**Kick-off: pallet lift with floor-level infeed and raised roller conveyor**

Packing halls without fork trucks bring pallets in by hand truck, yet their lines run at working height. We will build a fixed lift that takes a pallet from the truck at the floor and passes it to a roller conveyor. Plan for 40 a year.

**Load and interfaces**
- 1,200 kg on EN 13698 pallets, 1,200 x 800 or 1,200 x 1,000 mm, travelling lengthwise. Fork openings are 100 mm high; the 800 pallet's outer runners are 100 mm wide.
- Hand trucks: two forks of 160 mm, 540 mm over both, 85 mm high lowered and 200 mm raised. They drive in on the bare floor.
- Delivery height 720 mm to the top of the rollers, as on the lines that follow.
- 400 V three-phase, 6.4 kW connected. Control cabinet, fence and light curtains belong to the site.

**Targets**
- One pallet every 45 s at peak, two shifts a day.
- Carrying surface within 5 mm of level across the pallet's width, empty or full.
- For cleaning, it rises to at least 900 mm and is held there without the drive.
- Whole line within 7.5 x 3.2 m and 2.6 m high; 2,000 kg at most without pallets.
- No pit, and no fixing to walls or ceiling.
- On the aisle side, no fixed structure above conveyor height beside the lift: staff must reach the load.
- Moving drive parts beside the rollers out of reach of fingers.

**Environment:** indoor hall. Trucks bring in rainwater at the mouth.

**Shop:** a medium-sized conveyor builder with welding, machining, sawing, sheet and plate work and painting. Regular suppliers cover castings, forgings, gears, mouldings, extrusions, heat treatment, plating and drives.

## Design

## What the hand truck dictates

A raised fork at 200 mm in a 100 mm opening carries the pallet's underside at 100 mm. Infeed rollers must stay below that, so I set their tops at 95 mm. The lift then travels 625 mm to 720, and on to 1,000 for cleaning.

The truck needs free floor, so the mouth has three lanes of short rollers. The outer lanes stand 610 mm apart and the centre lane is 115 wide, which leaves two channels of 247 mm for 160 mm forks. An 800 pallet rests on the outer rollers with 87 mm of each 100 mm runner, or 52 mm on one side if it stands against a guide. The side guides slide between 870 and 1,020 mm apart for the two pallet widths.

## Main choices

| Question | Option | Result at the brief's limits |
|---|---|---|
| Lifting frame | Scissor table | 60 mm rollers with tops at 95 leave 35 mm for scissors and base: needs a pit |
| | Four posts | Two stand on the aisle side |
| | **One mast, cantilevered deck** | No post on the aisle side, no pit |
| Deck beams | Under the rollers | 35 mm less 15 mm floor clearance leaves 20 mm: sags (75/20)³ = 53 times as much |
| | **Between the rollers** | 75 mm deep |
| Suspension | One central 16B-1 chain | 60 kN / 15.3 kN = 3.9, nothing in reserve |
| | **Two chains on one shaft** | 7.8 together, 3.9 if one breaks |

## Arms that fit between rollers

Deck rollers are 127 mm apart, so 67 mm is free between them. Two 60 mm thick arms go there with 3.5 mm each side. Their height follows from the floor: 95 − 5 below the roller tops − 15 above the floor = 75 mm.

Rollers pass half the load to the outer frame: 11.8 kN / 2 / 2 arms = 2.94 kN at each tip.
- Sag: 2,943 x 1,130³ / (3 x 210,000 x 2.11 x 10⁶) = 3.2 mm.
- Stress beyond the root haunch: 2.94 kN x 1.08 m / 56,250 mm³ = 57 MPa, in S355.

With carriage and mast I estimate 5 mm under load and 1 mm from the deck's own weight. The outer frame is therefore set 4 mm high (0.2°).

Each arm is held to its carriage cheek by four M20 bolts. Two 16 mm dowels, 220 mm apart, take over if the bolts slip: the pallet alone puts 5.9 kN x 0.63 m / 0.22 m = 17 kN on each.

## A load one metre in front of its chains

The pallet's centre is 1,026 mm ahead of the chains. Guide rollers 355 mm apart react this: 11.8 x 1.026 / (2 x 0.355) = 17 kN each, and about 21 kN with deck and carriage. Eight 90 mm track rollers run on hardened C45 rails. Eccentric discs set each roller by 2 mm either way.

An M12 screw holds perhaps 6 kN by friction, so the two nearest a roller cannot hold 21 kN. Eight 16 mm dowels in each rail take the thrust.

The feet reach 1,160 mm ahead of the mast and the pallet's centre is at 705, so the load stands inside them. The lowered deck nests between the feet.

## Lift drive

Pallet plus about 360 kg of deck and carriage (estimate) is 15.3 kN. On 17-tooth sprockets of 69.1 mm pitch radius this needs 1,060 N·m.
- A 4 kW motor with 51:1 gives 26.5 x 51 x 0.94 = 1,270 N·m, at 203 mm/s.
- The 60 N·m brake compares with 1,060 / 51 = 21 N·m.
- The head bearings (UCF210) carry up to about 8 kN each with both chains sound, against a static rating of 23 kN.

The motor lies along the 50 mm head shaft to keep the height down. Two 25 mm spring-extended bolts lock the carriage to the rails at 720 and 1,000 mm. A sensor at each chain anchor stops the drive if its chain breaks or goes slack.

## Three roller beds, one drive unit

All beds use 60 x 3 rollers on sealed 6003 bearings. Short 08B-1 loops pass the drive from roller to roller; one long chain would touch each sprocket with only a tooth or two. Roller pitches are 9, 10 and 12 chain pitches, so every loop has an even number of links.

The worst case is two pallets on the raised conveyor. At 5% rolling resistance and a 0.5 s ramp they need (1.18 + 0.84 kN) x 0.03 m = 61 N·m. A 0.75 kW motor with 25:1 worm gives 96 N·m at 56 rpm, or 176 mm/s.

## Pieces at forty a year

No piece repays a casting or a press tool. Most shapes are flat blanks, straight folds, cut lengths and plain turning.

| Family | Material | Process and what it asks |
|---|---|---|
| Uprights, soles | S235 | Laser, fold, saw, weld; rail seats tapped after welding |
| Feet, carriage cheeks | S355, 25 and 20 mm | Laser; cheeks then bored for the eccentrics |
| Arms | S355, 60 mm | Flame-cut; dowel holes reamed with the cheeks |
| Guide rails | C45 | Sawn, drilled; flanks hardened and ground |
| Head shaft, chain anchors | 42CrMo4 | Ground bar with milled keyways; turned |
| Return shaft, roller axles | C45 | Ground bar, cut to length; shaft keyways milled, axle ends tapped |
| Roller tubes and hubs | S235 | Sawn; turned, then welded |
| Infeed lanes | S235, 4 mm | Laser, fold, hot-dip zinc against wet wheels |
| Raised frames | S235, 4 mm | Laser, fold, powder coat |
| Mast covers | DC01, 2 mm | Flat or folded sheet |
| Thrust pads | Phosphor bronze | Machined, shimmed to the welded mast |
| Sensor rods, holders | Stainless 304, aluminium 6061-T6 | Sawn bar |

Bought: gearmotors, chains, sprockets, bearings, buffers, locks, levelling feet, sensors and electrics.

## Cables

The cabinet plugs into a box on the mast's back. Ducts in the uprights serve the head. An energy chain feeds the carriage, and a 30 mm conduit between two rollers crosses the deck. A wire tray along the near upright leads to the infeed.

## Assembly and service

1. Weld the uprights and join them; fit return shaft and rails.
2. Lower the carriage in from above, then fit stops, head frame and drive.
3. Hang and tension the chains; level the carriage by the anchor nuts.
4. Bring in the deck, shim it and bolt it to the carriage, then ream and dowel.
5. Add infeed and raised conveyor, wire up, close the covers.

The mast is serviced from its open front. Return bearings and roller drives have jack screws for chain wear. The short loops between rollers have no take-up and are replaced when worn.

## Check against the brief

- **1,200 kg:** to be tested with a proof load. The workings above cover arms, guides, chains and drive, but not the mast's frame and feet, whose stress and sag must be worked out before that test.
- **Pallets, truck, 720 mm:** 720 mm met. Pallets and truck fit on nominal sizes, but the margins are thin and to be tested with a loaded truck: 5 mm under a raised pallet, 10 mm each side of a 1,000 pallet between the guides, and 8 mm to the chain guards if it runs along one guide.
- **45 s:** open until the fence's doors are worked out. Moves take 12.8 + 3.1 + 7.0 + 3.1 = 26 s, which leaves 19 s for ramps, locks and these doors. The truck must also set down the next pallet while the lift works.
- **Two shifts:** rail and chain wear to be tested. At up to 16 x 3,600 / 45 = 1,280 lifts a day, fatigue of the welds and the head shaft is still to be calculated.
- **Rainwater:** lanes are galvanised and rollers zinc-plated; rust on the oiled axles and chains to be tested.
- **Level within 5 mm:** to be tested; estimate 3 mm high empty, 2 mm low full. In the sag, 5 − 3.2 = 1.8 mm for carriage, mast and feet is a guess and needs its own sum first.
- **Cleaning height:** met, 1,000 mm against 900, on two bolts. Even with a pallet they bend at only 15.3 kN / 2 x 36 mm / 1,534 mm³ = 180 MPa, in 42CrMo4.
- **Size:** met, about 6.7 x 2.8 m and 2.33 m high, within 7.5 x 3.2 x 2.6 m.
- **2,000 kg:** to be tested by weighing; estimate 1,600 to 1,800 kg.
- **No pit, wall or ceiling fixing:** met; floor anchors only.
- **Aisle side:** met for fixed structure; reach to the load to be tested. The deck itself carries a gearmotor there, up to 285 mm above the rollers, and four posts with a sensor rail at 360 mm.
- **Supply:** missed on summed input. Rated outputs alone make 4 + 3 x 0.75 + 0.12 = 6.4 kW at 400 V; motor losses and brakes come on top. That takes the sum past 6.4 kW, so the controls must keep the lift and roller drives from running together, and the buyer must say whether that counts.
- **Fingers:** not shown. Gaps at the roller necks are 3 to 4 mm beside and in line with them, but about 11 mm across in the corners between comb and sill, which the rollers' rims cover only in part. Combs and sills must fill these corners to keep to the 4 mm of EN ISO 13857; then these and the gaps round the drive hoods are to be tested.

Open before release:
- Away from the two locked levels only the brake and chains hold the load, with one shaft and one gearbox. The fence must keep people out unless both bolts are in or the deck is down at the infeed: a light curtain cannot stop a falling deck, so the lift is not released until the fence's gates, and doors across its pallet openings, stay locked at all other times. This need is missed so far: the model does not have these locked gates and doors. The fence is the site's, so the buyer has to agree to them. Still to be worked out are where they stand, how their locks follow the two bolts and the deck's level, and doors that open and shut within the 19 s left above, which ramps and locks share.
- On the lower buffers the arms are 7 mm above the floor, and the infeed has no levelling feet. The floor must be flat, or shimmed; the buyer has yet to tell us how flat it is.

design.py (build123d, millimetres) builds the pieces and their assembly, and ends with product, the parts list, where each made piece names the folder of its shop programs. Its other words: bodies: what moves as one, the first standing still; joins: how the copies of a body hold; joints: a tree, each at 0 in the pose drawn; stops: copies that meet at the end of a range; couples: gears, screws, belts and cables; cables: drawn only; order: each copy with the way it comes from, and how far; show: about six seconds of the product at work; stands: false if it is held, hung or bolted down; mounted: what a wall, door or bench holds; carries: the load of its use; yearly: how many are made in a year; spec: the ratings, loads, sizes and flows of such a product; drives: what moves each axis; tools: tool points with their payload. Part 1 of 5:

FILE: design.py
"""Cantilever pallet lift for 1200 kg, with a floor-level infeed and a raised roller conveyor.

x runs along the rollers, away from the mast; y along the pallet's travel. The origin is the mast's near front corner.
"""
import math
from collections import namedtuple

from build123d import *


# ---------------------------------------------------------------- line and rollers
LOW_LEVEL, UPPER_LEVEL, TOP_LEVEL = 95, 720, 1000  # roller top at the infeed, at the raised conveyor and for service
OVERRUN = 8  # past the lowest and the highest level, up to the buffers
LIFT_RANGE = (LOW_LEVEL - UPPER_LEVEL - OVERRUN, TOP_LEVEL - UPPER_LEVEL + OVERRUN)
LEFT, SPAN = 140, 1130  # inner face of the left side frames, and the width between the frames
RIGHT, MIDDLE = LEFT + SPAN, LEFT + SPAN / 2
ROLLER_D, ROLLER_WALL = 60, 3
LOW_AXIS, UPPER_AXIS = LOW_LEVEL - ROLLER_D / 2, UPPER_LEVEL - ROLLER_D / 2
AXLE_D, AXLE_TAP = 17, 22
PIPE_D, PIPE_WALL, END_FLOAT = 21.3, 2, 0.5  # spacers between the bearings and the side frames
BALL_OD, BALL_W, BALL_RIM, BALL_RACE = 35, 10, 22.8, 21.2  # bearing 6003, bought with two rubber seals (2RS)
END_GAP, HUB_FLANGE, HUB_SPIGOT, HUB_BORE = 4, 3, 17, 30
SPIGOT_D, BALL_SEAT, LEAD_IN = ROLLER_D - 2 * ROLLER_WALL - 0.3, BALL_OD - 0.02, 0.5  # the seat is N7
ROWS, HEAD_L, HEAD_NECK = (13, 33), 54, 42  # chain rows and the tube's end, from the side frame, and the neck between them
FRAME_T, FLANGE_W = 4, 60
GUARD_W, GUARD_T, GUARD_TOP, GUARD_LIP, GUARD_SCREW = 47, 3, 64, 37, 50  # heights above the roller axis
COMB = HEAD_NECK / 2 + 3  # a guard's comb and its sill close this near round each roller's neck
SILL_IN = GUARD_W - GUARD_T / 2
GUARD_NOTCH = GUARD_TOP - 2 * GUARD_T - 2  # what is left of a guard beside the drive's hood

Chain = namedtuple("Chain", "pitch roller inner plate height teeth tooth tips")
SMALL = Chain(12.7, 8.51, 7.75, 1.7, 11.8, 14, 7.2, 61.8)  # ISO 606 08B-1 and its sprocket
LARGE = Chain(25.4, 15.88, 17.02, 4, 21, 17, 16.2, 149)  # ISO 606 16B-1 and its sprocket

Bed = namedtuple("Bed", "start length first pitch count drive links axis")  # drive: the first of the two rollers under the gearmotor
INFEED = Bed(-2230, 2135, 40, 9 * SMALL.pitch, 19, 11, 48, LOW_AXIS)
DECK = Bed(0, 1270, 63.5, 10 * SMALL.pitch, 10, 3, 50, UPPER_AXIS)
RAISED = Bed(1290, 2900, 53, 12 * SMALL.pitch, 19, 16, 52, UPPER_AXIS)

# ---------------------------------------------------------------- mast
MAST_W, MAST_D, MAST_H, HEAD_Z, FACE_W = 1270, 570, 2145, 1855, 135
SOLE_T, SOLE_OUT, SIDE_T, ANGLE_T, CAP_T, COVER_T = 10, 65, 8, 6, 15, 2
POST_TOP = HEAD_Z - CAP_T
POST_L = POST_TOP - SOLE_T
FRONT_LIP, REAR_LIP = 50, 95
TAIL, TOE, OUTRIGGER_H, OUTRIGGER_T = -1285, 1160, 84, 25
GUSSET_H, GUSSET_T, GUSSET_Y = 335, 10, 80
REAR_JACK = (-967, -24)
FRONT_JACK, ANCHOR_HOLES = (1000, -35), [(-1180, 70), (-750, 70), (60, -35), (560, -35), (1110, -35)]  # for M16 floor anchors, clear of deck and basket
RAIL_X, RAIL_W, RAIL_D, BACKING_D, RAIL_SEAT_T = -175, 60, 40, 80, 15
BACKING_W, BACKING_WALL = 100, 6
BACKING_X = RAIL_X + (RAIL_W - BACKING_W) / 2  # its front is flush with the rail's
RAIL_GROUND, RAIL_HARD_Z = RAIL_W - 0.5, 1570  # over its flanks, which are hardened up to that height
RAIL_SCREW_Z, RAIL_BORE, RAIL_ROOT = [50 + 140 * k for k in range(11)] + [1540, 1780], (20, 12.5), 0.5  # M12 cap screws in counterbores
RAIL_DOWEL_Z = [sum(RAIL_SCREW_Z[k : k + 2]) / 2 for k in (0, 1, 2, 3, 4, 5, 7, 9)]  # between the screws, but for the two lock holes
PLATE_X, PLATE_Z, PLATE_W, PLATE_H, PLATE_SCREW = -30, 380, 28, 220, 100  # the rating plate
RAIL_FACE = SIDE_T + BACKING_D + RAIL_SEAT_T + RAIL_D
TIE_W, TIE_H, TIE_IN, TIE_Z = 40, 80, 15, (215, 1135, 1795)
DUCT_X, DUCT_HALF, DUCT_DEPTH, DUCT_END = -456, 78, 38, 30
DUCT_Z = [286 + 369 * k for k in range(5)]
DUCT_SCREWS = [(DUCT_X + side * DUCT_HALF, z) for side in (-1, 1) for z in DUCT_Z]
REAR_SCREW_Y, REAR_SCREW_Z = 105, (215, 740, 1270, 1795)
INLET, CROSSING_Z = (SIDE_T + BACKING_D / 2, 160), 100  # cable holes in the back of each upright and behind its rail
STOP_W, STOP_D, STOP_H, STOP_SCREW, BUFFER_D, BUFFER_H = 80, 50, 40, 18, 40, 20
STOP_DOWEL_D, STOP_DOWEL_L, STOP_DOWEL_Z, BUFFER_STUD = 12, 40, -7, 12
BOTTOM_BUFFER_X, BOTTOM_BUFFER_D, BOTTOM_BUFFER_H, BOTTOM_STUD = -108, 60, 30, 20
BUFFER_SEAT_W, BUFFER_SEAT_T, STRIKER_W, STRIKER_T = 70, 25, 64, 12
SWITCH_X, SWITCH_Y, SWITCH_BAR_T, SLOW_Z = -108, 40, 4, 1395
LOW_SWITCH_X, FLAG_Z, FLAG_T, FLAG_W, FINAL_LIMIT = (-120, -76), 1050, 20, 80, 6  # a final limit trips this far past its level
SWITCH_W, SWITCH_H, SWITCH_D, SWITCH_SCREW, SWITCH_GAP = 40, 90, 38, 30, 6
FLAG_FACE = SWITCH_Y + SWITCH_BAR_T + SWITCH_D + SWITCH_GAP
UPRIGHT_PAIR = [(0, side * SWITCH_SCREW) for side in (-1, 1)]
LEVEL_PAIR = [(u, v - 20) for u, v in UPRIGHT_PAIR]
LEVEL_X, LEVEL_Y, LEVEL_Z, LEVEL_W, LEVEL_H = 70, 85, 585, 45, 134
LEVEL_INLET = (LEVEL_Y - LEVEL_W / 2, 450)
LEVEL_HEAD, VANE_GAP, VANE_Y, VANE_T = 40, 8, (42, 72), 10
VANE_Z = LEVEL_Z + (LEVEL_H + LEVEL_HEAD) / 2
SWITCH_ROD_Y, SWITCH_ROD_Z = 125, (365, 1135, 1450, 1750)

# ---------------------------------------------------------------- lift drive
SHAFT_X, RETURN_Z, CHAIN_Y, LIFT_LINKS = -390, 108, 104, 164
SHAFT_Z = RETURN_Z + (LIFT_LINKS - LARGE.teeth) / 2 * LARGE.pitch
HEAD_SHAFT_D, HEAD_SHAFT_END, RETURN_SHAFT_D, RETURN_SHAFT_END = 50, 2, 35, -46
Key = namedtuple("Key", "width height length sunk")  # DIN 6885 A
HEAD_KEY, GEARBOX_KEY, RETURN_KEY = Key(14, 9, 56, 5.5), Key(14, 9, 125, 5.5), Key(10, 8, 50, 5)
SPROCKET_KEY, WORM_KEY = Key(8, 7, 25, 4), Key(8, 7, 50, 4)
LIFT_HUB_D, LIFT_HUB_L = 90, 60
LIFT_KEY_Y = CHAIN_Y + (LIFT_HUB_L - LARGE.tooth) / 2
Unit = namedtuple("Unit", "length width bolts flange high middle bore seat ring short outer rim grub grub_in")
UCF210 = Unit(143, 112, 111, 18, 40, 22, 50, 90, 51.6, 19, 24, 62.5, 10, 9)
UCFL207 = Unit(161, 90, 130, 15, 34, 19, 35, 72, 42.9, 17.5, 20, 46.1, 8, 7)
SLIDE_T, SLIDE_H, LUG_Z, LUG_T, JACK_Y = 20, 90, 185, 15, 13
TAKE_UP, LET_OFF = 12, 16  # together more than taking two links out of a worn chain needs
HEAD_FOOT_T, HEAD_PLATE_Y, HEAD_PLATE_T = 10, 56, 20
HEAD_FOOT_PLAY = 1  # at each end, inside the hood
HEAD_FLOOR, HEAD_TOP = HEAD_Z + HEAD_FOOT_T, MAST_H - COVER_T
HEAD_SCREW_Y, FASCIA_Z, LID_X = HEAD_PLATE_Y + HEAD_PLATE_T / 2, (1888, 2115), (-60, -520)
HEAD_BOLTS = [(x, 30) for x in (-40, -110, -280, -542)]
BEAM_W, BEAM_H, BEAM_X = 40, 100, (-40, -545)
GEARBOX_Y, GEARBOX_L, GEARBOX_R, LAY_RISE, MOTOR_RISE = 430, 200, 108, 112, 190
FIRST_STAGE, SECOND_STAGE = 7.85, 6.5
TORQUE_X, TORQUE_Z, TORQUE_T, TORQUE_HOOK = -180, HEAD_FLOOR + BEAM_H / 2, 20, 30
BUSH_D, BUSH_W, SLEEVE_D, SLEEVE_L = 56, 40, 36, 50  # the rubber bush in the gearbox's torque lug
HOLLOW_OUT, COLLAR_D, COLLAR_W = 4, 80, 18  # a DIN 705 collar at each end of the hollow shaft
FASCIA_HAUNCH = 32
Motor = namedtuple("Motor", "flange bolts d core length shaft box box_top brake brake_l")
LIFT_MOTOR = Motor(200, 165, 220, 244, 450, 28, 112, 164, 165, 66)  # IEC 112M, 4 kW
ROLLER_MOTOR = Motor(200, 165, 156, 175, 265, 19, 98, 124, 103, 43)  # IEC 80 B5, 0.75 kW

# ---------------------------------------------------------------- roller drives
WORM_RATIO, WORM_RISE, WORM_HALF, WORM_BOX, WORM_FLANGE, WORM_SCREW = 25, 63, 53, 72, 95, 33.6  # size 63 worm gearbox
BRACKET_T, BRACKET_PAST, BRACKET_DROP = 6, 68, 190  # it reaches so far past the two driven rollers
WORM_X = FRAME_T + BRACKET_T + WORM_HALF
BRACKET_STUD, BRACKET_STUD_Z, BRACKET_SLOT = 30, (-8, 24), 12.5  # M10 studs outside the two driven rollers
STUD_COLLAR, STUD_NECK = (11.5, 3), (7.9, 5)  # ISO 13918 RD M10: diameter and top of the weld collar, which the slots clear, and of the plain shank
DRIVE_TAKE_UP = 14  # the gearmotor rises by two links' worth of chain
JACK_W, JACK_L, JACK_T, JACK_OUT, JACK_BLOCK_Z, JACK_LUG_Z = 25, 25, 12, 19, -5, 10  # the top of the block and the underside of the lug
DRIVE_SHAFT_D, DRIVE_HUB_D, DRIVE_HUB_L, HOLLOW_HALF = 25, 41, 28, 56
DRIVE_SHOULDER = ROWS[0] - SMALL.tooth / 2
HOOD_HALF, HOOD_DROP, HOOD_POSTS = 100, 108, [(-22, -62), (22, -62)]
HOOD_IN = GUARD_W - 4  # its screws' heads stay behind the guard's face
HOOD_POST_L, HOOD_NOTCH = FRAME_T + HOOD_IN - COVER_T, HOOD_HALF + 7

# ---------------------------------------------------------------- carriage and deck, at the upper level
ARM_T, ARM_H, HEEL_X, HEEL_TOP = 60, 75, 30, 915
ARM_DROP, HAUNCH_L, HAUNCH_TOP = 50, 50, 50  # below the roller axis; the haunch at an arm's root ends short of the widest pallet
ARM_Y = DECK.first + DECK.pitch / 2 - ARM_T / 2
DECK_DROP, INNER_T = 45, 10
DECK_BOTTOM = UPPER_AXIS - DECK_DROP
CAMBER = 0.2  # degrees: the outer frame is set 4 high, and sinks 1 by its own weight and 5 more under 1200 kg
TIP_UP = Pos(LEFT, 0, UPPER_AXIS) * Rot(0, -CAMBER, 0) * Pos(-LEFT, 0, -UPPER_AXIS)
ARM_SHIM_T = 3  # chosen from 0.5 to 6 thick to suit the two weldments
CHEEK_Y, CHEEK_T, CHEEK_TOP, CHEEK_STEP, CHEEK_BACK, CHEEK_FRONT = ARM_Y + ARM_T + ARM_SHIM_T, 20, 1270, 810, -305, 122
CHEEK_IN, BUFFER_Y = CHEEK_Y + CHEEK_T, CHEEK_Y + CHEEK_T / 2
ARM_BOLTS = [(58, 842), (60, 785), (96, 735), (58, 690)]
ARM_DOWELS, DOWEL_D, DOWEL_L = [(56, 888), (100, 672)], 16, 50  # they carry the deck's moment if the bolts slip
DOWEL_GRIP = 0.03
DOWEL_SEAT = DOWEL_D - DOWEL_GRIP  # arm and cheek are drilled and reamed together, once the deck is shimmed and bolted
TONGUE_L, TONGUE_W, TONGUE_H = FLANGE_W + 2, 40, 25
BAR, BAR_WALL, BAR_TOP = 60, 6, 1165
CROSSBARS = [(-30, BAR_TOP - BAR / 2), (-270, BAR_TOP - BAR / 2), (-30, UPPER_AXIS)]
TRACK_D, TRACK_BORE, TRACK_W, TRACK_Y = 90, 40, 32, 108  # track roller NUTR4090
TRACK_Z = (865, 1220)
TRACK_ROLLERS = [(RAIL_X + side * ((RAIL_GROUND + TRACK_D) / 2 + 0.1), z) for side in (-1, 1) for z in TRACK_Z]
DISC_D, DISC_T = 90, 22
ECCENTRIC_D, THROW = 50, 2  # turning a disc in the cheek moves its roller so far to or from the rail
PAD_Z, PAD_W, PAD_H, PAD_R, PAD_SCREW, PAD_PLAY, SHIM_T = TRACK_Z, 56, 80, 8, 22, 0.2, 2
PAD_T = CHEEK_Y - RAIL_FACE - PAD_PLAY - SHIM_T
ANCHOR_X = SHAFT_X + LARGE.pitch / 2 / math.sin(math.pi / LARGE.teeth)  # in the chain's front strand
ANCHOR_PINS, SWEPT_PINS = (32, 41), (4, 55)  # counted up that strand: where the chain ends, and the stretch that the anchor travels
EYE_PIN_Z, ANCHOR_Z = (RETURN_Z + k * LARGE.pitch for k in ANCHOR_PINS)
ANCHOR_D, ANCHOR_END, ANCHOR_NECK, ANCHOR_SHANK, ANCHOR_THREAD, CHAIN_PIN = 25, 12, 14, 16, 112, 8.3
EYE_L, EYE_TAP, EYE_GRIP, ANCHOR_HOLE = 42, 30, 22, 16.5
ANCHOR_L = ANCHOR_Z - EYE_PIN_Z - EYE_L + EYE_GRIP
FREE_DROP, BLOCK_W, BLOCK_H, BLOCK_END, TARGET_D, TARGET_T = 50, 50, 40, 22, 68, 8
BLOCK_Z = ANCHOR_Z - ANCHOR_NECK - FREE_DROP - BLOCK_H  # the underside of the carriage's anchor block
MONITOR_D, MONITOR_L, MONITOR_OFF, MONITOR_GAP = 12, 65, 27, 1.5
TARGET_HUB_D, TARGET_HUB_H = 30, 3  # the washer's hub lets the monitor's face stand out of the block's steel
LOCK_Z, LOCK_D, LOCK_HOLE, LOCK_STROKE, LOCK_SCREW, LOCK_L = 960, 25, 32, 25, 42, 120
STOP_Z = CHEEK_TOP + LIFT_RANGE[1] + BUFFER_H + STOP_H / 2
STRIKER_Z = BUFFER_SEAT_T + BOTTOM_BUFFER_H - LIFT_RANGE[0]
LOW_FLAG_Z = FLAG_Z + LOW_LEVEL - UPPER_LEVEL
SWITCHES = [(LOW_SWITCH_X[0], LOW_FLAG_Z), (LOW_SWITCH_X[1], LOW_FLAG_Z - FLAG_T / 2 - FINAL_LIMIT),  # infeed level, lower final limit
            (SWITCH_X, SLOW_Z), (SWITCH_X, CHEEK_TOP + FLAG_T + TOP_LEVEL - UPPER_LEVEL + FINAL_LIMIT)]  # slow-down, upper final limit
SHELF_T, SHELF_Y, SHELF_W = 6, 580, 200
SHELF_SCREWS = [(x, side * 90) for x in (-30, -270) for side in (-1, 1)]
CARRIER_Y, CARRIER_Z, CARRIER_R, CARRIER_W, CARRIER_H, CARRIER_WALL = 620, 1290, 90, 64, 26, 4  # the energy chain, and the middle of its bend
BEND_LINKS, LEG_LINKS, STILL_LINKS = 6, 9, 2
CARRIER_PITCH = 2 * CARRIER_R * math.sin(math.pi / 2 / BEND_LINKS)
CARRIER_END = CARRIER_Z - LEG_LINKS * CARRIER_PITCH
RISER_W, RISER_T, RISER_FOOT, RISER_CLAMP, RISER_SCREWS = 84, 2.5, -90, -70, [(0, -22), (0, -40)]  # from the energy chain's last pin
RISERS = [(-MAST_D + TIE_IN + TIE_W, 1), (CROSSBARS[1][0] - BAR / 2, -1)]  # on the middle tie and on the rear crossbar: its back, and the way it faces
CARRIER_X = (RISERS[0][0] + RISERS[1][0]) / 2
HANGERS, HANGER_DROP = (275, 995), 100
CONDUIT_D, CONDUIT_Y = 30, DECK.first + 5.5 * DECK.pitch
HORN_Y, HORN_Z, HORN_W = MAST_W - (OUTRIGGER_T + GUSSET_Y) / 2, 825, 40  # it comes down midway between outrigger and gusset

ROD_D, ROD_STEP, HOLDER_T, HOLDER_PAD_T, HOLDER_SCREWS = 14, 18, 20, 6, [(-17, -9), (-17, 9)]
OUTER_HOLDER_Z, INNER_HOLDER_Z = 24, 40  # above the roller axis
OUTER_POSTS, OUTER_RAIL_Z, OUTER_RAIL_Y = (110, 348, 900, 1125), 1080, -40
INNER_POSTS, INNER_RAIL_Z, INNER_RAIL_Y, SPARE_CLAMP = (480, 835), 912, -125, 115
RAIL_ROD_L, DROP_L, OUTER_HANG, INNER_HANG = 1410, 270, 197, 157
OUTER_DROPS, INNER_DROPS = [(-10, 0), (1030, 0), (1270, 3)], [(-62, 6), (1010, 11), (1266, 0)]  # place on the rail, and slant

# ---------------------------------------------------------------- infeed
TRUCK_GAP, LANE_L, LANE_H, CENTRE_W = 610, 1225, 83, 115
LANE_SPAN = (SPAN - TRUCK_GAP) / 2 - FRAME_T
CENTRE_SPAN = CENTRE_W - 2 * FRAME_T
HOUSING_H = LOW_AXIS + GUARD_TOP
NOSE_ANGLE, NOSE_R, NOSE_H, NOSE_X, NOSE_T, END_T = 32, 18, 74, -88, 5, 3
GUIDE_L, GUIDE_W, GUIDE_H, GUIDE_Z, FACING_T = 1170, 60, 50, HOUSING_H + 2, 3
GUIDE_Y, EURO_GAP, WIDE_GAP = -2215, 870, 1020  # between the guides, as drawn for pallets 800 wide and slid out for 1000 (EN 13698)
GUIDE_TRAVEL = (WIDE_GAP - EURO_GAP) / 2
FLARE_OUT, FLARE_UP, RIBS, LEAD_IN_L, LEAD_IN_ANGLE, ROOT_GAP = 42, 56, (0, 583, 1166), 95, 20, 0.5
NOSE_EYE, NOSE_WINDOW, NOSE_SCREWS = (72, 33), 34, [(-26, 27), (26, 27)]
CROSS_W, CROSS_HOLE, LEAD_Z, EYE_PAD_T = 118, 92, 30, 10  # floor anchors and pallet sensors lie between two rollers
LEFT_GUARD = (0, INFEED.first + INFEED.drive * INFEED.pitch + 45, (20, 330, 660, 900, 1320))  # start, end and screws
GUIDE_ARMS, GUIDE_ARM_L, STAY_OUT, STAY_SLOT, GUIDE_LUG = (-2025, -1225), 230, 128, (27, 84), (25, 12, 61)
STAY_SCREWS = [(-28, 32), (-28, 88)]
EYE_POST_W, EYE_POST_H, EYE_POST_T, EYE_BAR_L, EYE_BAR, EYE_Z = 45, 184, 5, 303, 40, 260
EYE_FRAME_Y = -1655
FLOOR_TAB_Y = (-1900, -2150)

# ---------------------------------------------------------------- raised conveyor
RAISED_TOP, RAISED_DROP = 44, 130  # from the roller axis
RAISED_GUARD_L, RAISED_GUARD_DROP, RAISED_GUARD_SCREW, RAISED_GUARD_FOOT = RAISED.length - 60, 42, -57, 68
END_STOP_W, END_STOP_H, END_STOP_T, END_STOP_BOLTS = 80, 36, 6, (16, 44)  # from the far end
SENSOR_BAR_Y, SENSOR_BAR_W, SENSOR_BAR_T = 2700, 40, 10  # between the last two rollers
LEG_Y, LEG_W, LEG_T, LEG_TOP_W, LEG_FOOT_W = (1470, 2250, 3400, 4100), 50, 3, 110, 56  # the last pair, under the end stop
LEG_X = (LEFT - LEG_W / 2, RIGHT + FRAME_T - LEG_W / 2)
LEG_CAP_T, LEG_SCREWS, FOOT_Z, FOOT_T = 6, (-48, 48), 92, 20
LEG_Z0, LEG_Z1 = FOOT_Z + FOOT_T, UPPER_AXIS - RAISED_DROP - LEG_CAP_T
BRACE_Z = 235
TRAY_X, TRAY_Y, TRAY_Z, TRAY_H, TRAY_T = (210, 1130), (2460, 3280), 330, 70, 3
PROP_X, PROP_Y, PROP_W, BEARER = 1092, (2517, 3233), 40, 40
BEARER_X = LEG_X[0] - (LEG_W + BEARER) / 2

# ---------------------------------------------------------------- electrics
BASKET_X, BASKET_Z, BASKET_W, BASKET_H, BASKET_BRACKETS = (-1050, -70), 172, 70, 52, (-107, -500, -858)
BASKET_SCREWS = (-36, -62)
Gland = namedtuple("Gland", "wall u v d")  # wall: 1 or -1 for a long side, where v is the height, 0 for the back; d: its cable
GLAND_SIZES = ((6.5, 15, 19), (10, 19, 22), (13, 24, 25))  # EN 62444 M12, M16 and M20: largest cable, flats, length
Case = namedtuple("Case", "w h depth glands")
CARRIAGE_BOX = Case(160, 160, 86, {
    "deck motor": Gland(0, -54, 18, 11), **{f"photocell {k}": Gland(0, 36 * k - 18, 18, 5) for k in range(3)}, "power": Gland(0, -19, 54, 11), "signals": Gland(0, 19, 54, 11),
    "hub 0": Gland(1, -10, 26, 6), "hub 1": Gland(1, 40, 26, 6), "earth": Gland(1, -42, 44, 5)})
GLAND_PITCH, GLAND_ROWS = 38, {  # room for a socket wrench on each
    28: {"lift motor": 13, "lift brake": 8, "level": 5, "infeed motor": 11, "encoder": 6, **{f"limit {k}": 5 for k in range(4)}, "earth": 5},
    66: {"load 0": 5, "load 1": 5, "truck": 5, "pallet 0": 5, "pallet 1": 5, "infeed stop": 7, "raised motor": 11, "raised stop": 7, "pallet 2": 5, "pallet 3": 5}}
BASE_BOX = Case(400, 200, 110, {
    **{name: Gland(-1, GLAND_PITCH * (4.5 - k), v, d) for v, row in GLAND_ROWS.items() for k, (name, d) in enumerate(row.items())},
    "mast stop": Gland(1, -20, 28, 7), "power": Gland(1, -101, 66, 11), "signals": Gland(1, -139, 66, 11)})
CARRIAGE_BOX_X, BASE_BOX_AT, STOP_BUTTON_AT, LOOP_AT = -90, (500, 480), (635, 1230), (CARRIER_Y, 700)
BOX_FLOOR, CLAMP_OUT, CLAMP_HALF = 6, 15, 15
STATION_PAIR = [(side * 20, 0) for side in (-1, 1)]
INFEED_STATION, RAISED_STATION = (0, 10), (14, -90)  # stop buttons: the gap between rollers, and the height from their axis
WELD_NUT = {5: (10, 4, 7), 6: (11, 5, 8), 8: (14, 6.5, 10.5), 16: (24, 13, 18.8)}  # DIN 929: flats, height, hole in the sheet
STUD_HOLE = 9.5  # clears the flange of an ISO 13918 M8 weld stud

VENT_D = 4.5
X, Y, Z = Vector(1, 0, 0), Vector(0, 1, 0), Vector(0, 0, 1)
CUT = Mode.SUBTRACT


def stations(bed):
    """Where the rollers of a bed lie, from its start."""
    return [bed.first + k * bed.pitch for k in range(bed.count)]


def gaps(bed):
    """The middles between them."""
    return [y + bed.pitch / 2 for y in stations(bed)[:-1]]


def drive_at(bed):
    """The gearmotor's axis, along the bed and above the rollers: the three-cornered chain's length sets its height."""
    slope = ((bed.links - SMALL.teeth) * SMALL.pitch - bed.pitch) / 2
    return bed.first + (bed.drive + 0.5) * bed.pitch, math.sqrt(slope**2 - (bed.pitch / 2) ** 2)


def bracket_studs(bed):
    """From midway between the two driven rollers."""
    return [(side * (bed.pitch / 2 + BRACKET_STUD), w) for side in (-1, 1) for w in BRACKET_STUD_Z]


def guard_runs(bed):
    """Start, end and screws of the two chain guards, which meet under the drive."""
    middle, between = drive_at(bed)[0], gaps(bed)
    spots = [40, 200, 300, 690, 1000, 1230] if bed is DECK else between[::3] + [between[bed.drive + 2], between[-1]]
    return [(a, b, [y for y in spots if a < y < b and abs(y - middle) > bed.pitch / 2 + BRACKET_PAST + 10]) for a, b in ((0, middle - 0.5), (middle + 0.5, bed.length))]


def station_screws(bed, station):
    return [(gaps(bed)[station[0]], station[1] + u) for u, _ in STATION_PAIR]


def on_deck(x, y, z):
    """Where a point of the deck lies once that is set at its camber."""
    return (TIP_UP * Pos(x, y, z)).position


def cambered(points):
    """Where points (x, z) of the deck lie on the carriage's cheek."""
    return [(p.X, p.Z) for p in (on_deck(x, 0, z) for x, z in points)]


def pitch_radius(chain):
    return chain.pitch / 2 / math.sin(math.pi / chain.teeth)


def corners(w, h):
    return [(a * w / 2, b * h / 2) for a in (-1, 1) for b in (-1, 1)]


# ================================================================ sketches and features that the pieces share
def at_x(x):
    """The plane of y and z."""
    return Plane.YZ.offset(x)


def at_y(y):
    """The plane of x and z."""
    return Plane.XZ.offset(-y)


def at_z(z):
    """The plane of x and y."""
    return Plane.XY.offset(z)


def outline(plane, points):
    """A closed outline; a third number rounds that corner."""
    with BuildSketch(plane, mode=Mode.PRIVATE) as shape:
        Polygon(*[p[:2] for p in points], align=None)
        for u, v, radius in (p for p in points if len(p) == 3):
            fillet(shape.vertices().sort_by_distance((u, v, 0))[0], radius)
    return shape.sketch


def folded(plane, path, t, radius=None):
    """The section of a folded sheet, whose metal lies left of the path; radius, or a third number, is that inside a bend."""
    points, radii = [Vector(*p[:2]) for p in path], [p[2] if len(p) == 3 else radius or t for p in path]
    normals = [Z.cross((b - a).normalized()) for a, b in zip(points, points[1:])]
    face, back = [], []
    for p, radius, before, after in zip(points, radii, normals[:1] + normals, normals + normals[-1:]):
        q, turn = p + (before + after) * (t / (1 + before.dot(after))), before.cross(after).Z
        face.append((p.X, p.Y, radius + t * (turn > 0))[: 3 if abs(turn) > 1e-6 else 2])
        back.append((q.X, q.Y, radius + t * (turn < 0))[: 3 if abs(turn) > 1e-6 else 2])
    return outline(plane, face + back[::-1])


def block(xs, ys, zs, mode=Mode.ADD):
    """A block between three pairs of limits."""
    with Locations((sum(xs) / 2, sum(ys) / 2, sum(zs) / 2)):
        Box(*(abs(b - a) for a, b in (xs, ys, zs)), mode=mode)


def boss(plane, d, length, points=((0, 0),), mode=Mode.ADD):
    """Cylinders that stand on a plane."""
    with Locations(*[plane.location * Pos(*p) for p in points]):
        Cylinder(d / 2, length, align=(Align.CENTER, Align.CENTER, Align.MIN), mode=mode)


def holes(plane, d, depth, points=((0, 0),)):
    """Holes from a face that lies in the plane."""
    boss(plane.offset(-depth), d, 2 * depth, points, CUT)


def slots(plane, length, width, depth, points, angle=0):
    with BuildSketch(plane, mode=Mode.PRIVATE) as shape:
        with Locations(*points):
            SlotOverall(length, width, rotation=angle)
    extrude(shape.sketch, depth, both=True, mode=CUT)


def window(plane, us, vs, radius, depth):
    extrude(outline(plane, [(us[0], vs[0], radius), (us[1], vs[0], radius), (us[1], vs[1], radius), (us[0], vs[1], radius)]), depth, both=True, mode=CUT)


def hexagon(plane, flats, height, points=((0, 0),), mode=Mode.ADD):
    with BuildSketch(plane, mode=Mode.PRIVATE) as shape:
        with Locations(*points):
            RegularPolygon(flats / 2, 6, major_radius=False)
    extrude(shape.sketch, height, dir=plane.z_dir, mode=mode)


def turned(profile, mode=Mode.ADD):
    """A profile of (diameter, z), revolved about z."""
    revolve(outline(Plane.XZ, [(d / 2, *rest) for d, *rest in profile]), Axis.Z, mode=mode)


def hollow_section(w, h, wall, length):
    """A length of EN 10219 hollow section along z."""
    with BuildPart() as tube:
        with BuildSketch():
            RectangleRounded(w, h, 2 * wall)
            RectangleRounded(w - 2 * wall, h - 2 * wall, wall, mode=CUT)
        extrude(amount=length)
    return tube.part


def vented_section(w, h, wall, length):
    """A hollow section that is welded shut at both ends."""
    with BuildPart() as tube:
        add(hollow_section(w, h, wall, length))
        holes(at_y(h / 2), VENT_D, wall, [(0, 40)])
    return tube.part


def round_stock(d, length, wall=0):
    """A length of round bar or tube along z."""
    with BuildPart() as bar:
        with BuildSketch():
            Circle(d / 2)
            if wall:
                Circle(d / 2 - wall, mode=CUT)
        extrude(amount=length)
        if not wall:
            chamfer(bar.edges().filter_by(GeomType.CIRCLE), LEAD_IN)
    return bar.part


def mirrored(part, plane):
    with BuildPart() as twin:
        add(part)
        mirror(about=plane, mode=Mode.REPLACE)
    return twin.part


# ================================================================ mast
def make_sole_plate():
    with BuildPart() as sole:
        step, narrow, inner = -800, -48, GUSSET_Y + GUSSET_T  # ahead of the mast it leaves the floor free for the deck's arms
        edge = [(TAIL - 10, narrow, 8), (step, narrow), (step, -SOLE_OUT, 8), (TOE, -SOLE_OUT, 8), (TOE, 45), (TOE - 20, inner, 8), (12, inner, 8), (12, FACE_W, 8), (TAIL - 10, FACE_W, 8)]
        extrude(outline(at_z(0), edge), SOLE_T, dir=Z)
        holes(at_z(0), 18, SOLE_T, ANCHOR_HOLES)
        holes(at_z(0), WELD_NUT[16][2], SOLE_T, [REAR_JACK, FRONT_JACK])
    return sole.part


def make_side_plate():
    with BuildPart() as plate:
        heel = -MAST_D - 30
        edge = [(0, SOLE_T), (0, POST_TOP), (-MAST_D, POST_TOP), (-MAST_D, 565, 5), (heel, 565, 5), (heel, 460, 20), (-925, 163, 20), (-1095, 163, 20), (TAIL, 38, 5), (TAIL, SOLE_T)]
        extrude(outline(at_y(0), edge), SIDE_T, dir=Y)
        holes(at_y(0), 9, SIDE_T, DUCT_SCREWS)
        holes(at_y(0), 6, SIDE_T, [(x, BASKET_Z + w) for x in BASKET_BRACKETS for w in BASKET_SCREWS])
        travel, middle = TAKE_UP + LET_OFF, RETURN_Z + (LET_OFF - TAKE_UP) / 2
        slots(at_y(0), 52 + travel, 52, SIDE_T, [(SHAFT_X, middle)], 90)  # the return bearing slides down to tension the chain
        slots(at_y(0), 15 + travel, 15, SIDE_T, [(SHAFT_X + side * UCFL207.bolts / 2, middle) for side in (-1, 1)], 90)
    return plate.part


def front_angle():
    with BuildPart() as angle:
        extrude(folded(at_z(0), [(0, SIDE_T), (0, FACE_W), (-FRONT_LIP, FACE_W)], ANGLE_T, 8), POST_L, dir=Z)
    return angle.part


def make_far_front_angle():
    with BuildPart() as angle:  # it stands the other way up
        add(front_angle())
        holes(at_y(FACE_W), 6, ANGLE_T, [(PLATE_X, POST_TOP - PLATE_Z + side * PLATE_SCREW) for side in (-1, 1)])
    return angle.part


def make_rating_plate():
    with BuildPart() as plate:
        with BuildSketch():
            RectangleRounded(PLATE_W, PLATE_H, 3)
        extrude(amount=COVER_T)
        holes(at_z(0), 6.6, COVER_T, [(0, side * PLATE_SCREW) for side in (-1, 1)])
    return plate.part


def make_near_front_angle():
    with BuildPart() as angle:
        add(front_angle())
        holes(at_x(0), 5, ANGLE_T, [(SWITCH_ROD_Y + v, z + w - SOLE_T) for z in SWITCH_ROD_Z for v, w in HOLDER_SCREWS])
        holes(at_x(0), 18, ANGLE_T, [(LEVEL_INLET[0], LEVEL_INLET[1] - SOLE_T)])
    return angle.part


def make_near_rear_angle():
    with BuildPart() as angle:
        extrude(folded(at_z(0), [(REAR_LIP, FACE_W), (0, FACE_W), (0, SIDE_T)], ANGLE_T, 8), POST_L, dir=Z)
        holes(at_x(0), 6, ANGLE_T, [(REAR_SCREW_Y, z - SOLE_T) for z in REAR_SCREW_Z])
        holes(at_x(0), 50, ANGLE_T, [(INLET[0], INLET[1] - SOLE_T)])
    return angle.part


def make_far_rear_angle():
    return mirrored(make_near_rear_angle(), Plane.XZ)


def make_outrigger():
    with BuildPart() as beam:
        edge = [(0, SOLE_T), (TOE, SOLE_T), (TOE, 32), (TOE - 42, OUTRIGGER_H, 15), (115, OUTRIGGER_H, 15), (15, GUSSET_H), (0, GUSSET_H)]
        extrude(outline(at_y(0), edge), OUTRIGGER_T, dir=Y)
    return beam.part


def make_foot_gusset():
    with BuildPart() as gusset:
        extrude(outline(at_y(0), [(0, SOLE_T), (105, SOLE_T), (105, 30), (10, GUSSET_H), (0, GUSSET_H)]), GUSSET_T, dir=Y)
    return gusset.part


def make_rail_backing():
    with BuildPart() as backing:
        add(hollow_section(BACKING_W, BACKING_D, BACKING_WALL, POST_L))
        holes(at_x(0), 18, BACKING_W, [(0, CROSSING_Z - SOLE_T)])
    return backing.part


RAIL_SCREWS = [(0, z - SOLE_T) for z in RAIL_SCREW_Z]
RAIL_DOWELS = [(0, z - SOLE_T) for z in RAIL_DOWEL_Z]


def make_rail_seat():
    with BuildPart() as seat:  # tapped once the upright is welded and straightened, and reamed through the rail once that is lined up
        block((5 - RAIL_W / 2, RAIL_W / 2 - 5), (0, RAIL_SEAT_T), (0, POST_L))
        holes(at_y(0), 12, RAIL_SEAT_T, RAIL_SCREWS)
        holes(at_y(0), DOWEL_SEAT, RAIL_SEAT_T, RAIL_DOWELS)
    return seat.part


def make_guide_rail():
    """Lined up within its screws' play, then dowelled to its seat. The rollers press its flanks, at 55 HRC, and the dowels take their thrust."""
    with BuildPart() as rail:
        face = at_y(RAIL_D / 2)
        block((-RAIL_GROUND / 2, RAIL_GROUND / 2), (-RAIL_D / 2, RAIL_D / 2), (0, POST_L))
        holes(face, 13.5, RAIL_D, RAIL_SCREWS)
        holes(face, *RAIL_BORE, RAIL_SCREWS)
        fillet(rail.edges().filter_by(GeomType.CIRCLE).group_by(SortBy.RADIUS)[-1].group_by(Axis.Y)[0], RAIL_ROOT)
        holes(face, DOWEL_D, RAIL_D, RAIL_DOWELS)
        holes(face, 10, RAIL_D, [(side * STOP_SCREW, STOP_Z - SOLE_T) for side in (-1, 1)])
        holes(face, STOP_DOWEL_D - DOWEL_GRIP, RAIL_D, [(0, STOP_Z - STOP_DOWEL_Z - SOLE_T)])
        holes(face, LOCK_HOLE, RAIL_D, [(0, LOCK_Z - SOLE_T + level - UPPER_LEVEL) for level in (UPPER_LEVEL, TOP_LEVEL)])  # for the locks
    return rail.part


def make_rear_tie():
    return vented_section(TIE_W, TIE_H, 3, MAST_W - 2 * FACE_W)


def make_cover_pad():
    with BuildPart() as pad:  # holds the middle of the rear cover to a tie
        with BuildSketch():
            RectangleRounded(40, 40, 8)
        extrude(amount=TIE_IN)
        holes(at_z(0), 6, TIE_IN)
    return pad.part


def top_plate(t, bolt_d, inset=0):
    """The plates on which head and upright meet, with ways for chain, cables and guide rollers"""
    with BuildPart() as plate:
        back, front, inside = SHAFT_X - 92, -FRONT_LIP, CHAIN_Y - 24
        tail, nose = inset - MAST_D, -inset
        extrude(outline(at_z(0), [(tail, 0), (nose, 0), (nose, FACE_W, 14), (front, FACE_W), (front, inside, 8), (back, inside, 8), (back, FACE_W), (tail, FACE_W, 14)]), t, dir=Z)
        slots(at_z(0), 70, 26, t, [(DUCT_X - 20, 28)])
        holes(at_z(0), bolt_d, t, HEAD_BOLTS)
    return plate.part


def make_upright_cap():
    return top_plate(CAP_T, 12)


def make_tensioner_lug():
    with BuildPart() as lug:
        extrude(outline(at_z(0), [(-25, 0), (25, 0), (25, 34, 8), (-25, 34, 8)]), LUG_T, dir=Z)
        holes(at_z(0), 12, LUG_T, [(0, JACK_Y)])
    return lug.part


def make_tensioner_slide():
    with BuildPart() as slide:
        with BuildSketch():
            RectangleRounded(UCFL207.bolts + 44, SLIDE_H, 10)
        extrude(amount=SLIDE_T)
        holes(at_z(0), 50, SLIDE_T)
        holes(at_z(0), 14, SLIDE_T, [(side * UCFL207.bolts / 2, 0) for side in (-1, 1)])
    return slide.part


def make_switch_bar():
    with BuildPart() as bar:
        back, wide, low, top = RAIL_X + RAIL_W / 2, LOW_SWITCH_X[1] + SWITCH_W / 2, SWITCHES[1][1] - 60, SWITCHES[-1][1] + 60
        extrude(outline(at_y(0), [(back, low), (wide, low, 5), (wide, low + 125, 5), (SWITCH_X + 25, low + 150, 5), (SWITCH_X + 25, top, 5), (back, top)]), SWITCH_BAR_T, dir=Y)
        slots(at_y(0), 35.5, 5.5, SWITCH_BAR_T, [(x, z + v) for x, z in SWITCHES for _, v in UPRIGHT_PAIR], 90)  # each sensor is set within 15
    return bar.part


def make_level_sensor_tab():
    with BuildPart() as tab:
        extrude(outline(at_y(0), [(0, -70), (LEVEL_X + 18, -70, 6), (LEVEL_X + 18, 27, 6), (0, 27)]), SWITCH_BAR_T, dir=Y)
        slots(at_y(0), 21.5, 5.5, SWITCH_BAR_T, [(LEVEL_X, v) for _, v in LEVEL_PAIR], 90)
    return tab.part


def make_nut_plate():
    with BuildPart() as plate:  # clamps a sensor in its slots
        with BuildSketch():
            RectangleRounded(16, 2 * SWITCH_SCREW + 16, 3)
        extrude(amount=-5)
        holes(at_z(0), 5, 5, UPRIGHT_PAIR)
    return plate.part


def make_basket_bracket():
    with BuildPart() as bracket:
        extrude(folded(at_x(-14), [(0, -75), (0, 0), (-BASKET_W - 10, 0)], BRACKET_T, 8), 28, dir=X)
        holes(at_z(0), 6, BRACKET_T, [(0, -BASKET_W / 2 - 8)])
        holes(at_y(0), 6.6, BRACKET_T, [(0, w) for w in BASKET_SCREWS])
    return bracket.part


def make_cable_duct():
    with BuildPart() as duct:  # a top hat inside the upright
        wide, hat = DUCT_HALF + 16, DUCT_HALF - 24
        path = [(-wide, 0), (-hat, 0), (-hat, DUCT_DEPTH), (hat, DUCT_DEPTH), (hat, 0), (wide, 0)]
        extrude(folded(at_z(-DUCT_END), path, FRAME_T), DUCT_Z[-1] - DUCT_Z[0] + 2 * DUCT_END, dir=Z)
        holes(at_y(0), WELD_NUT[8][2], FRAME_T, [(x - DUCT_X, z - DUCT_Z[0]) for x, z in DUCT_SCREWS])
    return duct.part


REAR_SCREWS = [(y, z) for y in (REAR_SCREW_Y, MAST_W - REAR_SCREW_Y) for z in REAR_SCREW_Z] + [(MAST_W / 2, z) for z in TIE_Z]


def make_rear_cover():
    with BuildPart() as cover:  # it carries the wiring and stays on, as the mast is served from its open front
        block((-COVER_T, 0), (REAR_SCREW_Y - 18, MAST_W - REAR_SCREW_Y + 18), (TIE_Z[0] - TIE_H / 2, TIE_Z[-1] + TIE_H / 2))
        holes(at_x(0), 6.6, COVER_T, REAR_SCREWS)
        holes(at_x(0), 6.6, COVER_T, [(BASE_BOX_AT[0] + u, BASE_BOX_AT[1] + v) for u, v in box_screws(BASE_BOX)])
        holes(at_x(0), 4.5, COVER_T, [(STOP_BUTTON_AT[0] + u, STOP_BUTTON_AT[1]) for u, _ in STATION_PAIR])
        holes(at_x(0), 60, COVER_T, [LOOP_AT])
    return cover.part


def make_stop_block():
    with BuildPart() as stop:
        block((-STOP_W / 2, STOP_W / 2), (0, STOP_D), (-STOP_H / 2, STOP_H / 2))
        holes(at_y(0), 11, STOP_D, [(side * STOP_SCREW, 0) for side in (-1, 1)])
        holes(at_y(0), STOP_DOWEL_D, STOP_D, [(0, STOP_DOWEL_Z)])
        holes(at_z(STOP_H / 2), 8, BUFFER_STUD + 2.5, [(0, BUFFER_Y - RAIL_FACE)])
    return stop.part


def make_buffer_seat():
    with BuildPart() as seat:  # lies on the floor beside the sole
        block((-BUFFER_SEAT_W / 2, BUFFER_SEAT_W / 2), (-BUFFER_SEAT_W / 2, BUFFER_SEAT_W / 2), (0, BUFFER_SEAT_T))
        holes(at_z(0), 10, BUFFER_SEAT_T)
    return seat.part


# ================================================================ head
def make_head_foot():
    return top_plate(HEAD_FOOT_T, 13.5, HEAD_FOOT_PLAY)


def make_head_plate():
    with BuildPart() as plate:  # the shaft drops into its slot
        block((-MAST_D, 0), (0, HEAD_PLATE_T), (0, HEAD_TOP - HEAD_FLOOR))
        axis = SHAFT_Z - HEAD_FLOOR
        slots(at_y(0), 266, 66, HEAD_PLATE_T, [(SHAFT_X, axis + 100)], 90)
        window(at_y(0), (-280, -90), (70, 220), 30, HEAD_PLATE_T)
        holes(at_y(0), 60, HEAD_PLATE_T, [(-505, 185)])
        holes(at_y(0), 14, HEAD_PLATE_T, [(SHAFT_X + u, axis + v) for u, v in corners(UCF210.bolts, UCF210.bolts)])
        for x in (0, -MAST_D):
            holes(at_x(x), 8, 18, [(HEAD_PLATE_T / 2, z - HEAD_FLOOR) for z in FASCIA_Z])
        holes(at_z(HEAD_TOP - HEAD_FLOOR), 8, 18, [(x, HEAD_PLATE_T / 2) for x in LID_X])
    return plate.part


def make_head_beam():
    return vented_section(BEAM_W, BEAM_H, 4, MAST_W - 2 * (HEAD_PLATE_Y + HEAD_PLATE_T))


def make_torque_bracket():
    with BuildPart() as bracket:  # it hooks over the head beam, and is welded to its side and its top
        reach, top = BEAM_X[0] - BEAM_W / 2 - TORQUE_X, BEAM_H / 2
        hook = [(reach, top, 6), (reach + BEAM_W, top), (reach + BEAM_W, top + TORQUE_HOOK, 10), (reach - TORQUE_HOOK, top + TORQUE_HOOK, 25)]
        extrude(outline(at_y(0), [(reach, 4 - top), *hook, (-34, 34, 25), (-34, -34, 25)]), TORQUE_T, dir=Y)
        holes(at_y(0), 22, TORQUE_T)
    return bracket.part


def make_head_hood():
    with BuildPart() as hood:
        path = [(-MAST_D - COVER_T, FACE_W - 20), (-MAST_D - COVER_T, -COVER_T - 3), (COVER_T, -COVER_T - 3), (COVER_T, FACE_W - 20)]
        extrude(folded(at_z(0), path, COVER_T), HEAD_TOP - HEAD_Z, dir=Z)
        holes(at_x(0), 9, 2 * MAST_D, [(HEAD_SCREW_Y, z - HEAD_Z) for z in FASCIA_Z])
    return hood.part


def make_head_fascia():
    with BuildPart() as fascia:
        half = [(0, HEAD_TOP - HEAD_Z), (0, 0), (FACE_W - 12, 0), (FACE_W - 12, -FASCIA_HAUNCH), (FACE_W, -FASCIA_HAUNCH), (FACE_W + FASCIA_HAUNCH, 0)]
        extrude(outline(at_x(0), half + [(MAST_W - y, z) for y, z in half[::-1]]), COVER_T, dir=X)
        holes(at_x(0), 9, COVER_T, [(y, z - HEAD_Z) for y in (HEAD_SCREW_Y, MAST_W - HEAD_SCREW_Y) for z in FASCIA_Z])
    return fascia.part


def make_head_lid():
    with BuildPart() as lid:  # the motor stands out through it
        with BuildSketch():
            with Locations((-MAST_D / 2, MAST_W / 2)):
                RectangleRounded(MAST_D + 4 * COVER_T, MAST_W + 10, 6)
        extrude(amount=COVER_T)
        window(at_z(0), (SHAFT_X - GEARBOX_R - 45, SHAFT_X + GEARBOX_R + 12), (GEARBOX_Y - 15, GEARBOX_Y + GEARBOX_L + LIFT_MOTOR.length + 60), 15, COVER_T)
        holes(at_z(0), 9, COVER_T, [(x, y) for x in LID_X for y in (HEAD_SCREW_Y, MAST_W - HEAD_SCREW_Y)])
    return lid.part


def make_head_floor():
    with BuildPart() as floor:
        half = MAST_W / 2 - FACE_W - 3
        block((-MAST_D + 2, -2), (-half, half), (-COVER_T, 0))
        window(at_z(0), (SHAFT_X - 75, SHAFT_X + 75), (GEARBOX_Y - 15 - MAST_W / 2, GEARBOX_Y + GEARBOX_L + 15 - MAST_W / 2), 15, COVER_T)  # the gearbox hangs free over it
    return floor.part


def keyway(d, key, z):
    """A closed keyway on the +x side of a shaft along z."""
    slots(at_x(d / 2), key.length, key.width, key.sunk, [(0, z)], 90)


HEAD_KEYS = [(HEAD_KEY, LIFT_KEY_Y), (GEARBOX_KEY, GEARBOX_Y + GEARBOX_L / 2), (HEAD_KEY, MAST_W - LIFT_KEY_Y)]
RETURN_KEYS = [(RETURN_KEY, LIFT_KEY_Y), (RETURN_KEY, MAST_W - LIFT_KEY_Y)]
DRIVE_KEYS = [(SPROCKET_KEY, -DRIVE_SHOULDER - DRIVE_HUB_L / 2), (WORM_KEY, WORM_X)]


def cross_shaft(d, end, keys):
    """Ground bar, h7, with its keyways in line so that both chains run in step."""
    with BuildPart() as shaft:
        with Locations((0, 0, end)):
            add(round_stock(d, MAST_W - 2 * end))
        for key, z in keys:
            keyway(d, key, z)
    return shaft.part


def make_head_shaft():
    return cross_shaft(HEAD_SHAFT_D, HEAD_SHAFT_END, HEAD_KEYS)


def make_return_shaft():
    return cross_shaft(RETURN_SHAFT_D, RETURN_SHAFT_END, RETURN_KEYS)


# ================================================================ carriage
ECCENTRICS = [(x, z + THROW) for x, z in TRACK_ROLLERS]


def make_carriage_cheek():
    with BuildPart() as cheek:
        foot, heel, toe, ear = STRIKER_Z + STRIKER_T, BOTTOM_BUFFER_X - STRIKER_W / 2, BOTTOM_BUFFER_X + STRIKER_W / 2 + 10, ANCHOR_X - BLOCK_W / 2 - 10
        edge = [(CHEEK_BACK, CHEEK_STEP, 25), (heel, CHEEK_STEP, 15), (heel, foot), (toe, foot, 8), (toe, DECK_BOTTOM, 10), (CHEEK_FRONT, DECK_BOTTOM), (CHEEK_FRONT, 780),
                (2, BAR_TOP - BAR), (2, BAR_TOP + 5), (-45, CHEEK_TOP, 25), (CHEEK_BACK, CHEEK_TOP, 25),
                (CHEEK_BACK, BLOCK_Z + BLOCK_H + 35, 10), (ear, BLOCK_Z + BLOCK_H + 12, 10), (ear, BLOCK_Z - 10, 10), (CHEEK_BACK, BLOCK_Z - 10, 10)]
        extrude(outline(at_y(0), edge), CHEEK_T, dir=Y)
        holes(at_y(0), ECCENTRIC_D, CHEEK_T, ECCENTRICS)
        holes(at_y(0), 22, CHEEK_T, cambered(ARM_BOLTS))
        holes(at_y(0), DOWEL_D, CHEEK_T, cambered(ARM_DOWELS))
        holes(at_y(0), LOCK_D, CHEEK_T, [(RAIL_X, LOCK_Z)])  # reamed: the cheek bears the lock bolt, not the solenoid
        holes(at_y(0), 6.6, CHEEK_T, [(RAIL_X, z + side * PAD_SCREW) for z in PAD_Z for side in (-1, 1)])
        holes(at_y(0), 8, CHEEK_T, [(RAIL_X + side * LOCK_SCREW, LOCK_Z) for side in (-1, 1)])
    return cheek.part


def make_buffer_striker():
    with BuildPart() as striker:
        with BuildSketch():
            RectangleRounded(STRIKER_W, STRIKER_W, 6)
        extrude(amount=STRIKER_T)
    return striker.part


def make_crossbar():
    return vented_section(BAR, BAR, BAR_WALL, MAST_W - 2 * CHEEK_IN)

def make_top_crossbar():
    with BuildPart() as bar:
        add(hollow_section(BAR, BAR, BAR_WALL, MAST_W - 2 * CHEEK_IN))
        holes(at_y(-BAR / 2), 6, BAR_WALL, [(0, SHELF_Y + v - CHEEK_IN) for _, v in SHELF_SCREWS[:2]])
        holes(at_y(-BAR / 2), 8, BAR_WALL, [(CARRIAGE_BOX_X + u - CROSSBARS[0][0], SHELF_Y + v - CHEEK_IN) for u, v in box_screws(CARRIAGE_BOX)[2:]])  # room for screw tips
        holes(at_y(BAR / 2), 6, BAR_WALL, [(0, y + side * 30 - CHEEK_IN) for y in HANGERS for side in (-1, 1)])
    return bar.part


PIN_D, PIN_L = TRACK_BORE - 0.02, CHEEK_IN - TRACK_Y - 2
ECCENTRIC_FIT, ECCENTRIC_L, SPACER_D, SPANNER_HOLE = ECCENTRIC_D - 0.04, CHEEK_T - 1, 66, 8
PIN_HEAD_D, PIN_HEAD_H, PIN_TAP = 54, 6, 36
SPACER_L, DISC_RECESS = CHEEK_Y - TRACK_Y - TRACK_W, (42, 12)


def make_roller_pin():
    with BuildPart() as pin:
        turned([(0, -PIN_HEAD_H), (PIN_HEAD_D, -PIN_HEAD_H), (PIN_HEAD_D, 0), (PIN_D, 0), (PIN_D, PIN_L - 1), (PIN_D - 2, PIN_L), (0, PIN_L)])
        holes(at_z(PIN_L), 16, PIN_TAP)
    return pin.part


def make_pin_spacer():
    with BuildPart() as spacer:  # its broad end bears on the cheek, its narrow one on the roller's inner ring
        turned([(TRACK_BORE + 0.2, 0), (SPACER_D, 0), (SPACER_D, SPACER_L - 6), (PIN_HEAD_D, SPACER_L), (TRACK_BORE + 1.2, SPACER_L), (TRACK_BORE + 0.2, SPACER_L - 0.5)])
    return spacer.part


def make_pin_disc():
    with BuildPart() as disc:  # a pin spanner turns it on its eccentric spigot; the pin's screw then clamps it to the cheek
        d, depth = DISC_RECESS
        turned([(17.5, 0), (DISC_D, 0), (DISC_D, DISC_T - 2), (DISC_D - 4, DISC_T), (d + 2, DISC_T), (d, DISC_T - 1), (d, DISC_T - depth), (17.5, DISC_T - depth)])
        boss(at_z(-ECCENTRIC_L), ECCENTRIC_FIT, ECCENTRIC_L, [(THROW, 0)])
        holes(at_z(-ECCENTRIC_L), TRACK_BORE, ECCENTRIC_L)
        chamfer(disc.edges().group_by(Axis.Z)[0], LEAD_IN)
        holes(at_z(DISC_T), SPANNER_HOLE, DISC_T, [(0, side * (DISC_D + d) / 4) for side in (-1, 1)])
    return disc.part


def pad_plate(t, hole):
    with BuildPart() as pad:
        with BuildSketch():
            RectangleRounded(PAD_W, PAD_H, PAD_R)
        extrude(amount=t)
        holes(at_z(0), hole, t, [(0, side * PAD_SCREW) for side in (-1, 1)])
    return pad.part


def make_thrust_pad():
    return pad_plate(PAD_T, 6)


def make_pad_shim():
    return pad_plate(SHIM_T, 6.6)  # chosen from 0.5 to 4 thick to suit the welded mast


def make_switch_flag():
    with BuildPart() as flag:  # its end passes the two upper sensors
        block((-SWITCH_W / 2, SWITCH_W / 2), (FLAG_FACE, CHEEK_IN - 5), (0, FLAG_T))
    return flag.part


def make_bottom_flag():
    with BuildPart() as flag:  # and this one the two lower ones
        block((-FLAG_W / 2, FLAG_W / 2), (FLAG_FACE, CHEEK_Y), (-FLAG_T / 2, FLAG_T / 2))
    return flag.part


def make_chain_anchor():
    with BuildPart() as bolt:  # about the pin of the chain's connecting link (ISO 606 16B-1); M16 at its lower end
        turned([(0, ANCHOR_END), (ANCHOR_D, ANCHOR_END), (ANCHOR_D, 4 - ANCHOR_NECK), (ANCHOR_SHANK, -ANCHOR_NECK), (ANCHOR_SHANK, 1.5 - ANCHOR_L), (ANCHOR_SHANK - 3, -ANCHOR_L), (0, -ANCHOR_L)])
        holes(at_y(0), CHAIN_PIN, ANCHOR_D)
    return bolt.part


def make_anchor_eye():
    with BuildPart() as eye:  # screws onto the anchor and takes the chain's slack end
        turned([(0, -ANCHOR_END), (ANCHOR_D, -ANCHOR_END), (ANCHOR_D, EYE_L - 1), (ANCHOR_D - 2, EYE_L), (0, EYE_L)])
        holes(at_z(EYE_L), ANCHOR_SHANK, EYE_TAP)
        holes(at_y(0), CHAIN_PIN, ANCHOR_D)
    return eye.part


def make_anchor_washer():
    with BuildPart() as washer:  # its hub carries the anchor block, and its rim is the chain monitor's target
        boss(at_z(0), TARGET_D, TARGET_T - TARGET_HUB_H)
        boss(at_z(0), TARGET_HUB_D, TARGET_T)
        holes(at_z(0), ANCHOR_HOLE, TARGET_T)
    return washer.part


def make_anchor_block():
    with BuildPart() as lug:  # the anchor slides freely through it
        block((-BLOCK_W / 2, BLOCK_W / 2), (-BLOCK_END, CHEEK_Y - CHAIN_Y), (0, BLOCK_H))
        holes(at_z(0), ANCHOR_HOLE, BLOCK_H)
        holes(at_z(0), MONITOR_D, BLOCK_H, [(0, MONITOR_OFF)])
    return lug.part


def box_screws(case):
    return corners(case.w - 50, case.h - 50)


def gland_size(gland):
    """Flats and length of the smallest gland that grips its cable."""
    return next(size[1:] for size in GLAND_SIZES if gland.d <= size[0])


def make_box_shelf():
    with BuildPart() as shelf:
        with BuildSketch():
            with Locations((-150, 0)):
                RectangleRounded(296, SHELF_W, 6)
        extrude(amount=SHELF_T)
        holes(at_z(0), 6.6, SHELF_T, SHELF_SCREWS)
        holes(at_z(0), 6, SHELF_T, [(CARRIAGE_BOX_X + u, v) for u, v in box_screws(CARRIAGE_BOX)])
        for gland in CARRIAGE_BOX.glands.values():
            if not gland.wall:
                holes(at_z(0), gland_size(gland)[0] + 7, SHELF_T, [(CARRIAGE_BOX_X - gland.v, gland.u)])
    return shelf.part


def make_cable_riser():
    with BuildPart() as riser:  # a trough that guides one leg of the energy chain, and carries its end and the cables' clamp
        path = [(CARRIER_H, -RISER_W / 2), (RISER_T, -RISER_W / 2), (RISER_T, RISER_W / 2), (CARRIER_H, RISER_W / 2)]
        extrude(folded(at_z(RISER_FOOT), path, RISER_T), BAR_TOP - CARRIER_END - RISER_FOOT, dir=Z)
        holes(at_x(0), 6.6, RISER_T, RISER_SCREWS + [(0, RISER_CLAMP)])
    return riser.part


def make_hub_hanger():
    with BuildPart() as hanger:
        extrude(folded(at_y(-50), [(16, 0), (-24, 0), (-24, -HANGER_DROP)], FRAME_T), 100, dir=Y)
        holes(at_z(0), 6.6, FRAME_T, [(0, side * 30) for side in (-1, 1)])
        holes(at_x(-24), WELD_NUT[5][2], FRAME_T, [(side * SWITCH_SCREW, 28 - HANGER_DROP) for side in (-1, 1)])
    return hanger.part
